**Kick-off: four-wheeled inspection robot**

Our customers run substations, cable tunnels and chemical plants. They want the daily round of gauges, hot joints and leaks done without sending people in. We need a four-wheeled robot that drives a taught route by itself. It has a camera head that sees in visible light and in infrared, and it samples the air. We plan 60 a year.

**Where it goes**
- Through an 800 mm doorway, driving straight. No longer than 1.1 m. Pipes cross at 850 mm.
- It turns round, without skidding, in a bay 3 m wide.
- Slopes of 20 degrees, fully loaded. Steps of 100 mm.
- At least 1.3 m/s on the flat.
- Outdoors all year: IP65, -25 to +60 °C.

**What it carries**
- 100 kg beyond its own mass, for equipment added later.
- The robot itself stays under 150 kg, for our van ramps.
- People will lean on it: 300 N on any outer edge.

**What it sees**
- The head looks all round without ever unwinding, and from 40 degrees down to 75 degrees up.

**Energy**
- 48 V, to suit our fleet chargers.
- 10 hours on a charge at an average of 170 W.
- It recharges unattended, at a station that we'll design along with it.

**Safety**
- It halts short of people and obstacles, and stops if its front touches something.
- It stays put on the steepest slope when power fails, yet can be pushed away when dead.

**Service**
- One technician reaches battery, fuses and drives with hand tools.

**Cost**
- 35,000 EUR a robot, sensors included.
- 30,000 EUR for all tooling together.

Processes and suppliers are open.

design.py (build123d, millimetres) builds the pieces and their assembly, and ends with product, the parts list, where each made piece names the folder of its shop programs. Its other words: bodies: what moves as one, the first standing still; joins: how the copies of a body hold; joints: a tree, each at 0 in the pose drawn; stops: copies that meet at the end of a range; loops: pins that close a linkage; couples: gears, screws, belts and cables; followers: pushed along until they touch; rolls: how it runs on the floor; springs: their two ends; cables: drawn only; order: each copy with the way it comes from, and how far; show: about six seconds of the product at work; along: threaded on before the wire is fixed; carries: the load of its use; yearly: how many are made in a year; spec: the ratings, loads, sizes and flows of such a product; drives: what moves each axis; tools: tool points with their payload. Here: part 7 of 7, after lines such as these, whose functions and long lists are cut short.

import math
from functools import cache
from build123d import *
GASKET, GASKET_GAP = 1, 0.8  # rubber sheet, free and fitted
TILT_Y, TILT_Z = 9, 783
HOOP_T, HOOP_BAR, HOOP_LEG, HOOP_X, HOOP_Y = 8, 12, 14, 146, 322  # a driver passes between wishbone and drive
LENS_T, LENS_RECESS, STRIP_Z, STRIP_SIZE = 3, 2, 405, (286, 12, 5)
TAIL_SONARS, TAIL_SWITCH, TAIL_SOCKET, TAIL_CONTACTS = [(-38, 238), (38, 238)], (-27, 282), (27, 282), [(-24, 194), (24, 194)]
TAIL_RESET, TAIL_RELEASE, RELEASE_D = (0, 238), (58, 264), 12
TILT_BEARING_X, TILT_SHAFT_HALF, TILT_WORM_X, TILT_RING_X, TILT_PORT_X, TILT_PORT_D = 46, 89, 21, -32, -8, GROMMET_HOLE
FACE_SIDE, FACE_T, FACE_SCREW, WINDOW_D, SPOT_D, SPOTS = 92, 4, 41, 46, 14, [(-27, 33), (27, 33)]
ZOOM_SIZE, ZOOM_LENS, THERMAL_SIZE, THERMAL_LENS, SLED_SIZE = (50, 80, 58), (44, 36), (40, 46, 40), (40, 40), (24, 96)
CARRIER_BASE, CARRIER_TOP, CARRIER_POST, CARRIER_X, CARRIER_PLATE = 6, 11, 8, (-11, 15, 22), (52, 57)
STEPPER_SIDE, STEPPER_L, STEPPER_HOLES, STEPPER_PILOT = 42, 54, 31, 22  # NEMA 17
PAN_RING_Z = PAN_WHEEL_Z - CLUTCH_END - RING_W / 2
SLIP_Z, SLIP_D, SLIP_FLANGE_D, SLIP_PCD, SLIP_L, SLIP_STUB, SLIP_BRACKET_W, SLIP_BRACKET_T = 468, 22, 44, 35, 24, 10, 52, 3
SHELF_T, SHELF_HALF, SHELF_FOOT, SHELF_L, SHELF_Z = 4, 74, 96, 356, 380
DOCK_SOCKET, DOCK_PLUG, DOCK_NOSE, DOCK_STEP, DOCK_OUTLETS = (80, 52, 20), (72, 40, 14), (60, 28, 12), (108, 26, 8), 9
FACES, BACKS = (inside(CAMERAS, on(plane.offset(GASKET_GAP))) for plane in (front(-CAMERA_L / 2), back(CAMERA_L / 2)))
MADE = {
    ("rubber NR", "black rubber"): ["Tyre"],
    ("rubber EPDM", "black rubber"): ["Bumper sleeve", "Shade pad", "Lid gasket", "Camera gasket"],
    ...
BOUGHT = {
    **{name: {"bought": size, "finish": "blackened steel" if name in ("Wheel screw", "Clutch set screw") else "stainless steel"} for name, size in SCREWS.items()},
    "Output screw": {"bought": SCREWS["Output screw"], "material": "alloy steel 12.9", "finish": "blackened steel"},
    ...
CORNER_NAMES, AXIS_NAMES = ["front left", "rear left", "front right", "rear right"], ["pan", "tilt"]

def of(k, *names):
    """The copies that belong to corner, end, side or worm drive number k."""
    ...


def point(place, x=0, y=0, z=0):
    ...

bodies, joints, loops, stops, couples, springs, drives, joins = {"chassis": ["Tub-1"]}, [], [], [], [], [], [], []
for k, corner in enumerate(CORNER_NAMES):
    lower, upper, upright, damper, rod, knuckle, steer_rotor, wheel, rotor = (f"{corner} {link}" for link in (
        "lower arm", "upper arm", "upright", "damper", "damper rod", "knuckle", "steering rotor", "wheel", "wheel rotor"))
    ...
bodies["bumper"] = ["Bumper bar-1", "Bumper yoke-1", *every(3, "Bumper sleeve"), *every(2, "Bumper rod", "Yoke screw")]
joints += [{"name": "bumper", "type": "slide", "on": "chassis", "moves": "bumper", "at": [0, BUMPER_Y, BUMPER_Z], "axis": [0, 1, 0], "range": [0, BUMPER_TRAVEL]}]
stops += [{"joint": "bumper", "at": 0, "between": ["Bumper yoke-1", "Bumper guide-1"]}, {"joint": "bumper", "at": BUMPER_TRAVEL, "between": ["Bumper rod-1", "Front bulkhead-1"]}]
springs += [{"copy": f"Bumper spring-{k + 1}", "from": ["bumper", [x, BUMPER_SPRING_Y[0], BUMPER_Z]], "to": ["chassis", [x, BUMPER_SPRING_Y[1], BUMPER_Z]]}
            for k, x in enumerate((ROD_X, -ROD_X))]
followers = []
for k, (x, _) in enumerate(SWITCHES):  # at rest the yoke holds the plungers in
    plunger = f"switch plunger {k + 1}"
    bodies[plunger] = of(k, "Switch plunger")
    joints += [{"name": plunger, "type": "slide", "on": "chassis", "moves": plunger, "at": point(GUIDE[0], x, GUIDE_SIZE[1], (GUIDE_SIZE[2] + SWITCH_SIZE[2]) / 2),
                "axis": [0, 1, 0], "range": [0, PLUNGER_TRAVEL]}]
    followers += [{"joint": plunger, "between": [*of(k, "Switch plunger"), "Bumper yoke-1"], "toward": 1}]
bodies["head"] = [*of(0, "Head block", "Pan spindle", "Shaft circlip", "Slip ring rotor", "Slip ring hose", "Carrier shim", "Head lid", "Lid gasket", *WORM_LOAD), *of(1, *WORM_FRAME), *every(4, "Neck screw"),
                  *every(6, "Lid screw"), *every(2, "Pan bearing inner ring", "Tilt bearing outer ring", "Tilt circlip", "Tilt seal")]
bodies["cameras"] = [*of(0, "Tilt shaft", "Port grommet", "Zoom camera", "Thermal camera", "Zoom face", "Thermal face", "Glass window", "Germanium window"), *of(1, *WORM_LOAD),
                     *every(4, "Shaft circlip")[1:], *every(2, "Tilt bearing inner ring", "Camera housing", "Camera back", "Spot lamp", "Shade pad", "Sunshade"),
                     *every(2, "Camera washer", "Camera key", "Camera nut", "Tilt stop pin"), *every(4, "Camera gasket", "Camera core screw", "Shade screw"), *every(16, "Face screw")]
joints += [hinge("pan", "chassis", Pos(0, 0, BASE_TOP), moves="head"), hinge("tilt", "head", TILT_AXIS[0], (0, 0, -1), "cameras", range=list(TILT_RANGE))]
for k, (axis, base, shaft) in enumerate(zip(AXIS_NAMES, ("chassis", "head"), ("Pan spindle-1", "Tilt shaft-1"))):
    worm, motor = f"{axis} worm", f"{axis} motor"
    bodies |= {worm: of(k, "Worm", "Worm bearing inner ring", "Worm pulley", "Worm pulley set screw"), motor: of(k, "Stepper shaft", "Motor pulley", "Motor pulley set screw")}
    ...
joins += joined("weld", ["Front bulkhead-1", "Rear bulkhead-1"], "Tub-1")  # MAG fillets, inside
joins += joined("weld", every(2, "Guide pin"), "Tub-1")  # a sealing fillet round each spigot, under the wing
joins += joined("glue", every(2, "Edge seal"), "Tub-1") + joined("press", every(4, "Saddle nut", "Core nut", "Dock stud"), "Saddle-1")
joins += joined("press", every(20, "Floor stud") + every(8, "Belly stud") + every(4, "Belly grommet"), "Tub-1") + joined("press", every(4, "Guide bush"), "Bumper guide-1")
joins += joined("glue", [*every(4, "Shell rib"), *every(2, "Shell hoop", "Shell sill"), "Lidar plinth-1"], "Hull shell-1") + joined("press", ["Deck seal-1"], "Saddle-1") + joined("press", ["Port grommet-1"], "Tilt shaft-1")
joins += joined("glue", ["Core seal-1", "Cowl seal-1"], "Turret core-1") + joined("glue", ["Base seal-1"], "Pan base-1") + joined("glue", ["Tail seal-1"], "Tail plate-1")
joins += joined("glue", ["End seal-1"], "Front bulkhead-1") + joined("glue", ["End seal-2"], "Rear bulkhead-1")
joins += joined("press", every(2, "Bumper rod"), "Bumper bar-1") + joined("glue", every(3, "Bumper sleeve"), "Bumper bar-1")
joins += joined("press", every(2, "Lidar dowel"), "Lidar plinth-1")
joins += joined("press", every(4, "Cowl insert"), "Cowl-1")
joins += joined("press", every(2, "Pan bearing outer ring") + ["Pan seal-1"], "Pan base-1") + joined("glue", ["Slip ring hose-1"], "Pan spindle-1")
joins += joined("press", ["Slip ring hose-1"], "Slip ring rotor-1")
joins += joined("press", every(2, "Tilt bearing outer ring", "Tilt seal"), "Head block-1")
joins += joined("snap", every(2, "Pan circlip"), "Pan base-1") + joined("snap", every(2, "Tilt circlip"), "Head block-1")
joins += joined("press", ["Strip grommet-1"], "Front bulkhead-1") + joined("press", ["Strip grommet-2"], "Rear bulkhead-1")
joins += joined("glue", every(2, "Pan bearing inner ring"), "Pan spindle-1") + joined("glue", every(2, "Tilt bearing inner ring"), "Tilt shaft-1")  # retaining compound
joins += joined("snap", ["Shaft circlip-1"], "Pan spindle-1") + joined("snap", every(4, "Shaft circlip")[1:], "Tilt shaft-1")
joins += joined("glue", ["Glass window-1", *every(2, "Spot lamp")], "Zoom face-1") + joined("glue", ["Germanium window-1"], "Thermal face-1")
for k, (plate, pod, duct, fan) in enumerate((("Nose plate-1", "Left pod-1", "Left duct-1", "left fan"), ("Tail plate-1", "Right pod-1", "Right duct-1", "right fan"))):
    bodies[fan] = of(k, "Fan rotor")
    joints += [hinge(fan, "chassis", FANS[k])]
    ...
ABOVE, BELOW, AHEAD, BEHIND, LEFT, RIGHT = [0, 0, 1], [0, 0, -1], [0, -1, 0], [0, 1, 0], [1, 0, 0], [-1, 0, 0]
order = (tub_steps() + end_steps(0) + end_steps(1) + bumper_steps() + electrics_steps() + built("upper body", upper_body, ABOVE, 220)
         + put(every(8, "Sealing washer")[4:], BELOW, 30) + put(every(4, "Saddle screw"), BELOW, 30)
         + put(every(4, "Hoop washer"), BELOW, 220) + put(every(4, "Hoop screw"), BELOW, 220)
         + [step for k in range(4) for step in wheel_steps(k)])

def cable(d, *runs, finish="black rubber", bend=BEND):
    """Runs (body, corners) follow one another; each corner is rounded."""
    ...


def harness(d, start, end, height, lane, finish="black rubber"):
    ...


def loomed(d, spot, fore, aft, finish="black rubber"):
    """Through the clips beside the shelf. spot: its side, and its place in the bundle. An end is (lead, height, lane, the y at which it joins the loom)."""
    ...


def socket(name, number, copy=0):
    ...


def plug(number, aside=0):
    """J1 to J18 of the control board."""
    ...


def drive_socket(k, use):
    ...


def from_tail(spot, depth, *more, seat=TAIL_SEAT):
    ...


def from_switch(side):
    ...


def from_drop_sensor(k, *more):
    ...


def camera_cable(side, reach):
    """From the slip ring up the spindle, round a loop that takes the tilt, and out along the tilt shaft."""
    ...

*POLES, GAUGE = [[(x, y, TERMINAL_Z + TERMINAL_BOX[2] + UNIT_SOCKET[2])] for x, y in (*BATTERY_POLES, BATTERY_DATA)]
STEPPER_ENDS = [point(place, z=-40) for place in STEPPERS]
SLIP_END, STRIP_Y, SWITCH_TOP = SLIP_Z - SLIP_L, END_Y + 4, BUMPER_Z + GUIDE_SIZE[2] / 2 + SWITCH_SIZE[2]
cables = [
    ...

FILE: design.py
    harness(2.5, [(0, DOCK_SOCKET[1] / 2, SHELF_Z + 8), (0, 38, SHELF_Z + 8)], socket("Safety relay", 5), 404, -40),

    harness(2.5, from_tail(TAIL_RESET, 36, (0, 335, TAIL_RESET[1]), (0, 335, 272), (-8, 204, 272)), socket("Safety relay", 4), 360, None),
    harness(3, from_tail(TAIL_RELEASE, 24, (-TAIL_RELEASE[0], 350, TAIL_RELEASE[1]), (-54, 310, TAIL_RELEASE[1] + 8), (-54, 204, TAIL_RELEASE[1] + 8)), socket("Safety relay", 2), 386, -100),
    harness(3, plug(9), drive_socket(0, "CAN"), 400, None),
    harness(3, plug(1), drive_socket(2, "CAN"), 400, None),
    harness(3, GAUGE, drive_socket(1, "CAN"), 384, 88),
    harness(3, plug(2), socket("Computer", 2), 400, None),
    harness(2.5, [(0, -STRIP_Y, STRIP_Z), (0, 25 - STRIP_Y, STRIP_Z)], plug(5), STRIP_Z, -16),
    harness(3, from_drop_sensor(0, (4, -190, 306)), plug(4, 2), 400, None),
    harness(3, from_drop_sensor(1, (-12, -190, 306)), plug(4, -2), 400, None),
    loomed(3, (1, -8, 0.5), (plug(16), 404, None, -74), (socket("Safety relay", 7), 374, None, 178)),
    loomed(3, (1, -1, 7.5), (drive_socket(0, "stop link"), 380, None, -90), (drive_socket(1, "stop link"), 386, None, 166)),
    loomed(3, (1, 0, 2.5), (drive_socket(0, "CAN link"), 390, None, -118), (drive_socket(1, "CAN link"), 380, None, 170)),
    loomed(3, (1, -3, -1), (plug(7, -2), 408, None, -122), (from_drop_sensor(2, (9, 197, 306)), 392, None, 178)),
    loomed(3, (1, -4, -7), (plug(7, 2), 400, None, -130), (from_drop_sensor(3, (18, 186, 306)), 378, None, 198)),
    loomed(3, (1, -5.5, 5), (plug(8), 404, None, -70), (from_tail(TAIL_SONARS[0], 48, (38, 322, 238), (54, 322, 306), (54, 188, 306)), 380, None, 174)),
    loomed(2.5, (1, -7, -4), (from_switch(1), 364, None, -182), (socket("Safety relay", 6), 366, None, 182)),
    loomed(3.5, (1, 3.5, 6.5), (socket("Computer", 5), 390, None, -202), ([*socket("Radio router", 2), (120, 114, 390), (120, 98, 380)], 380, None, 70), "blue rubber"),
    harness(3, plug(15), socket("Inertial unit", 0), 407, 70),
    loomed(4, (-1, -7.5, -1), (socket("Computer", 1), 396, None, -118), (socket("Converter", 2, 1), 412, None, 190)),
    loomed(4, (-1, -1, 7.5), (plug(10), 404, None, -74), (socket("Converter", 1), 400, None, 182)),
    loomed(3, (-1, -4.5, -6), (drive_socket(2, "stop link"), 368, None, -134), (drive_socket(3, "stop link"), 368, None, 198)),
    loomed(3, (-1, 3.5, 6.5), (drive_socket(2, "CAN link"), 380, None, -166), (drive_socket(3, "CAN link"), 378, None, 198)),
    loomed(3, (-1, -2, 1), (plug(3), 402, None, -118), (from_tail(TAIL_SONARS[1], 48, (-38, 322, 238), (-44, 322, 306), (-44, 188, 306)), 372, None, 186)),
    loomed(2.5, (-1, -6, 4.5), (from_switch(-1), 384, None, -86), (socket("Safety relay", 3), 376, None, 170)),
    loomed(2.5, (-1, 7, 3), (plug(6), 398, None, -90), ([(0, STRIP_Y, STRIP_Z), (0, HOOP_Y - 20, STRIP_Z), (0, HOOP_Y - 40, 408)], 408, None, 78)),
    cable(3, ("chassis", [(34, 8, PAN_RING_Z), (34, 125, PAN_RING_Z), (10, 125, PAN_RING_Z), (10, CARRIER_PLATE[1] + STEPPER_L, PAN_RING_Z)])),
    cable(3, ("head", [(0, 3, SLIP_Z + SLIP_STUB), (0, 3, 752), (0, 34, 752), (-4, 34, 800), (-8, STEPPER_ENDS[1][1], 800), (-8, STEPPER_ENDS[1][1], STEPPER_ENDS[1][2] + STEPPER_SIDE / 2)])),
    cable(3, ("head", [(TILT_RING_X, TILT_Y + 8, 754), (TILT_RING_X, 38, 754), (TILT_RING_X, 38, 800), (-28, STEPPER_ENDS[1][1], 800), (-28, STEPPER_ENDS[1][1], STEPPER_ENDS[1][2] + STEPPER_SIDE / 2)])),
    camera_cable(1, ZOOM_SIZE[0] / 2), camera_cable(-1, THERMAL_SIZE[0] / 2),
    *[cable(1.5, ("cameras", [point(FACES[0], x, z, -12), point(FACES[0], x, z, -21), point(FACES[0], 0.7 * x, z - 9, -31), point(FACES[0], 0.7 * x, z - 9, -4 - GASKET_GAP - ZOOM_LENS[1])])) for x, z in SPOTS]]

COUNTER_STEER = {f"{corner} steering": angle for corner, angle in zip(CORNER_NAMES, (18, -18, 12, -12))}
product = {
    "name": "Four-wheeled outdoor inspection robot",
    "yearly": 60,
    "pieces": {**{name: {"folder": name.lower().replace(" ", "_"), "material": material, "finish": finish} for (material, finish), names in MADE.items() for name in names}, **BOUGHT},
    "bodies": bodies, "joins": joins, "joints": joints, "loops": loops, "stops": stops, "couples": couples, "followers": followers,
    "springs": springs, "drives": drives,
    "rolls": {"along": AHEAD, "wheels": [[f"{corner} wheel", *of(k, "Tyre")] for k, corner in enumerate(CORNER_NAMES)]},
    "tools": [{"on": "Zoom face-1", "at": point(FACES[0], z=FACE_T), "payload_kg": 0}],  # the head carries only its cameras
    "carries": [{"on": ["Saddle-1"], "newtons": 980}],
    "order": order,
    "cables": cables,
    "show": [{"light": True, "seconds": 0.3}, {"move": {"roll": 600}, "seconds": 1.5},
             {"move": {**COUNTER_STEER, "pan": 60, "tilt": 45}, "seconds": 1.4},
             {"move": {"pan": -120, "tilt": -30}, "seconds": 1.8},
             {"move": {**dict.fromkeys(COUNTER_STEER, 0), "pan": 0, "tilt": 0}, "seconds": 1.4}],
    "spec": {"size": [650, 920, None], "grams": 120000, "volts": 48, "watts": 170, "run_hours": 10, "ip": 65, "use": "vehicle, outdoor", "celsius": [-25, 60]}}
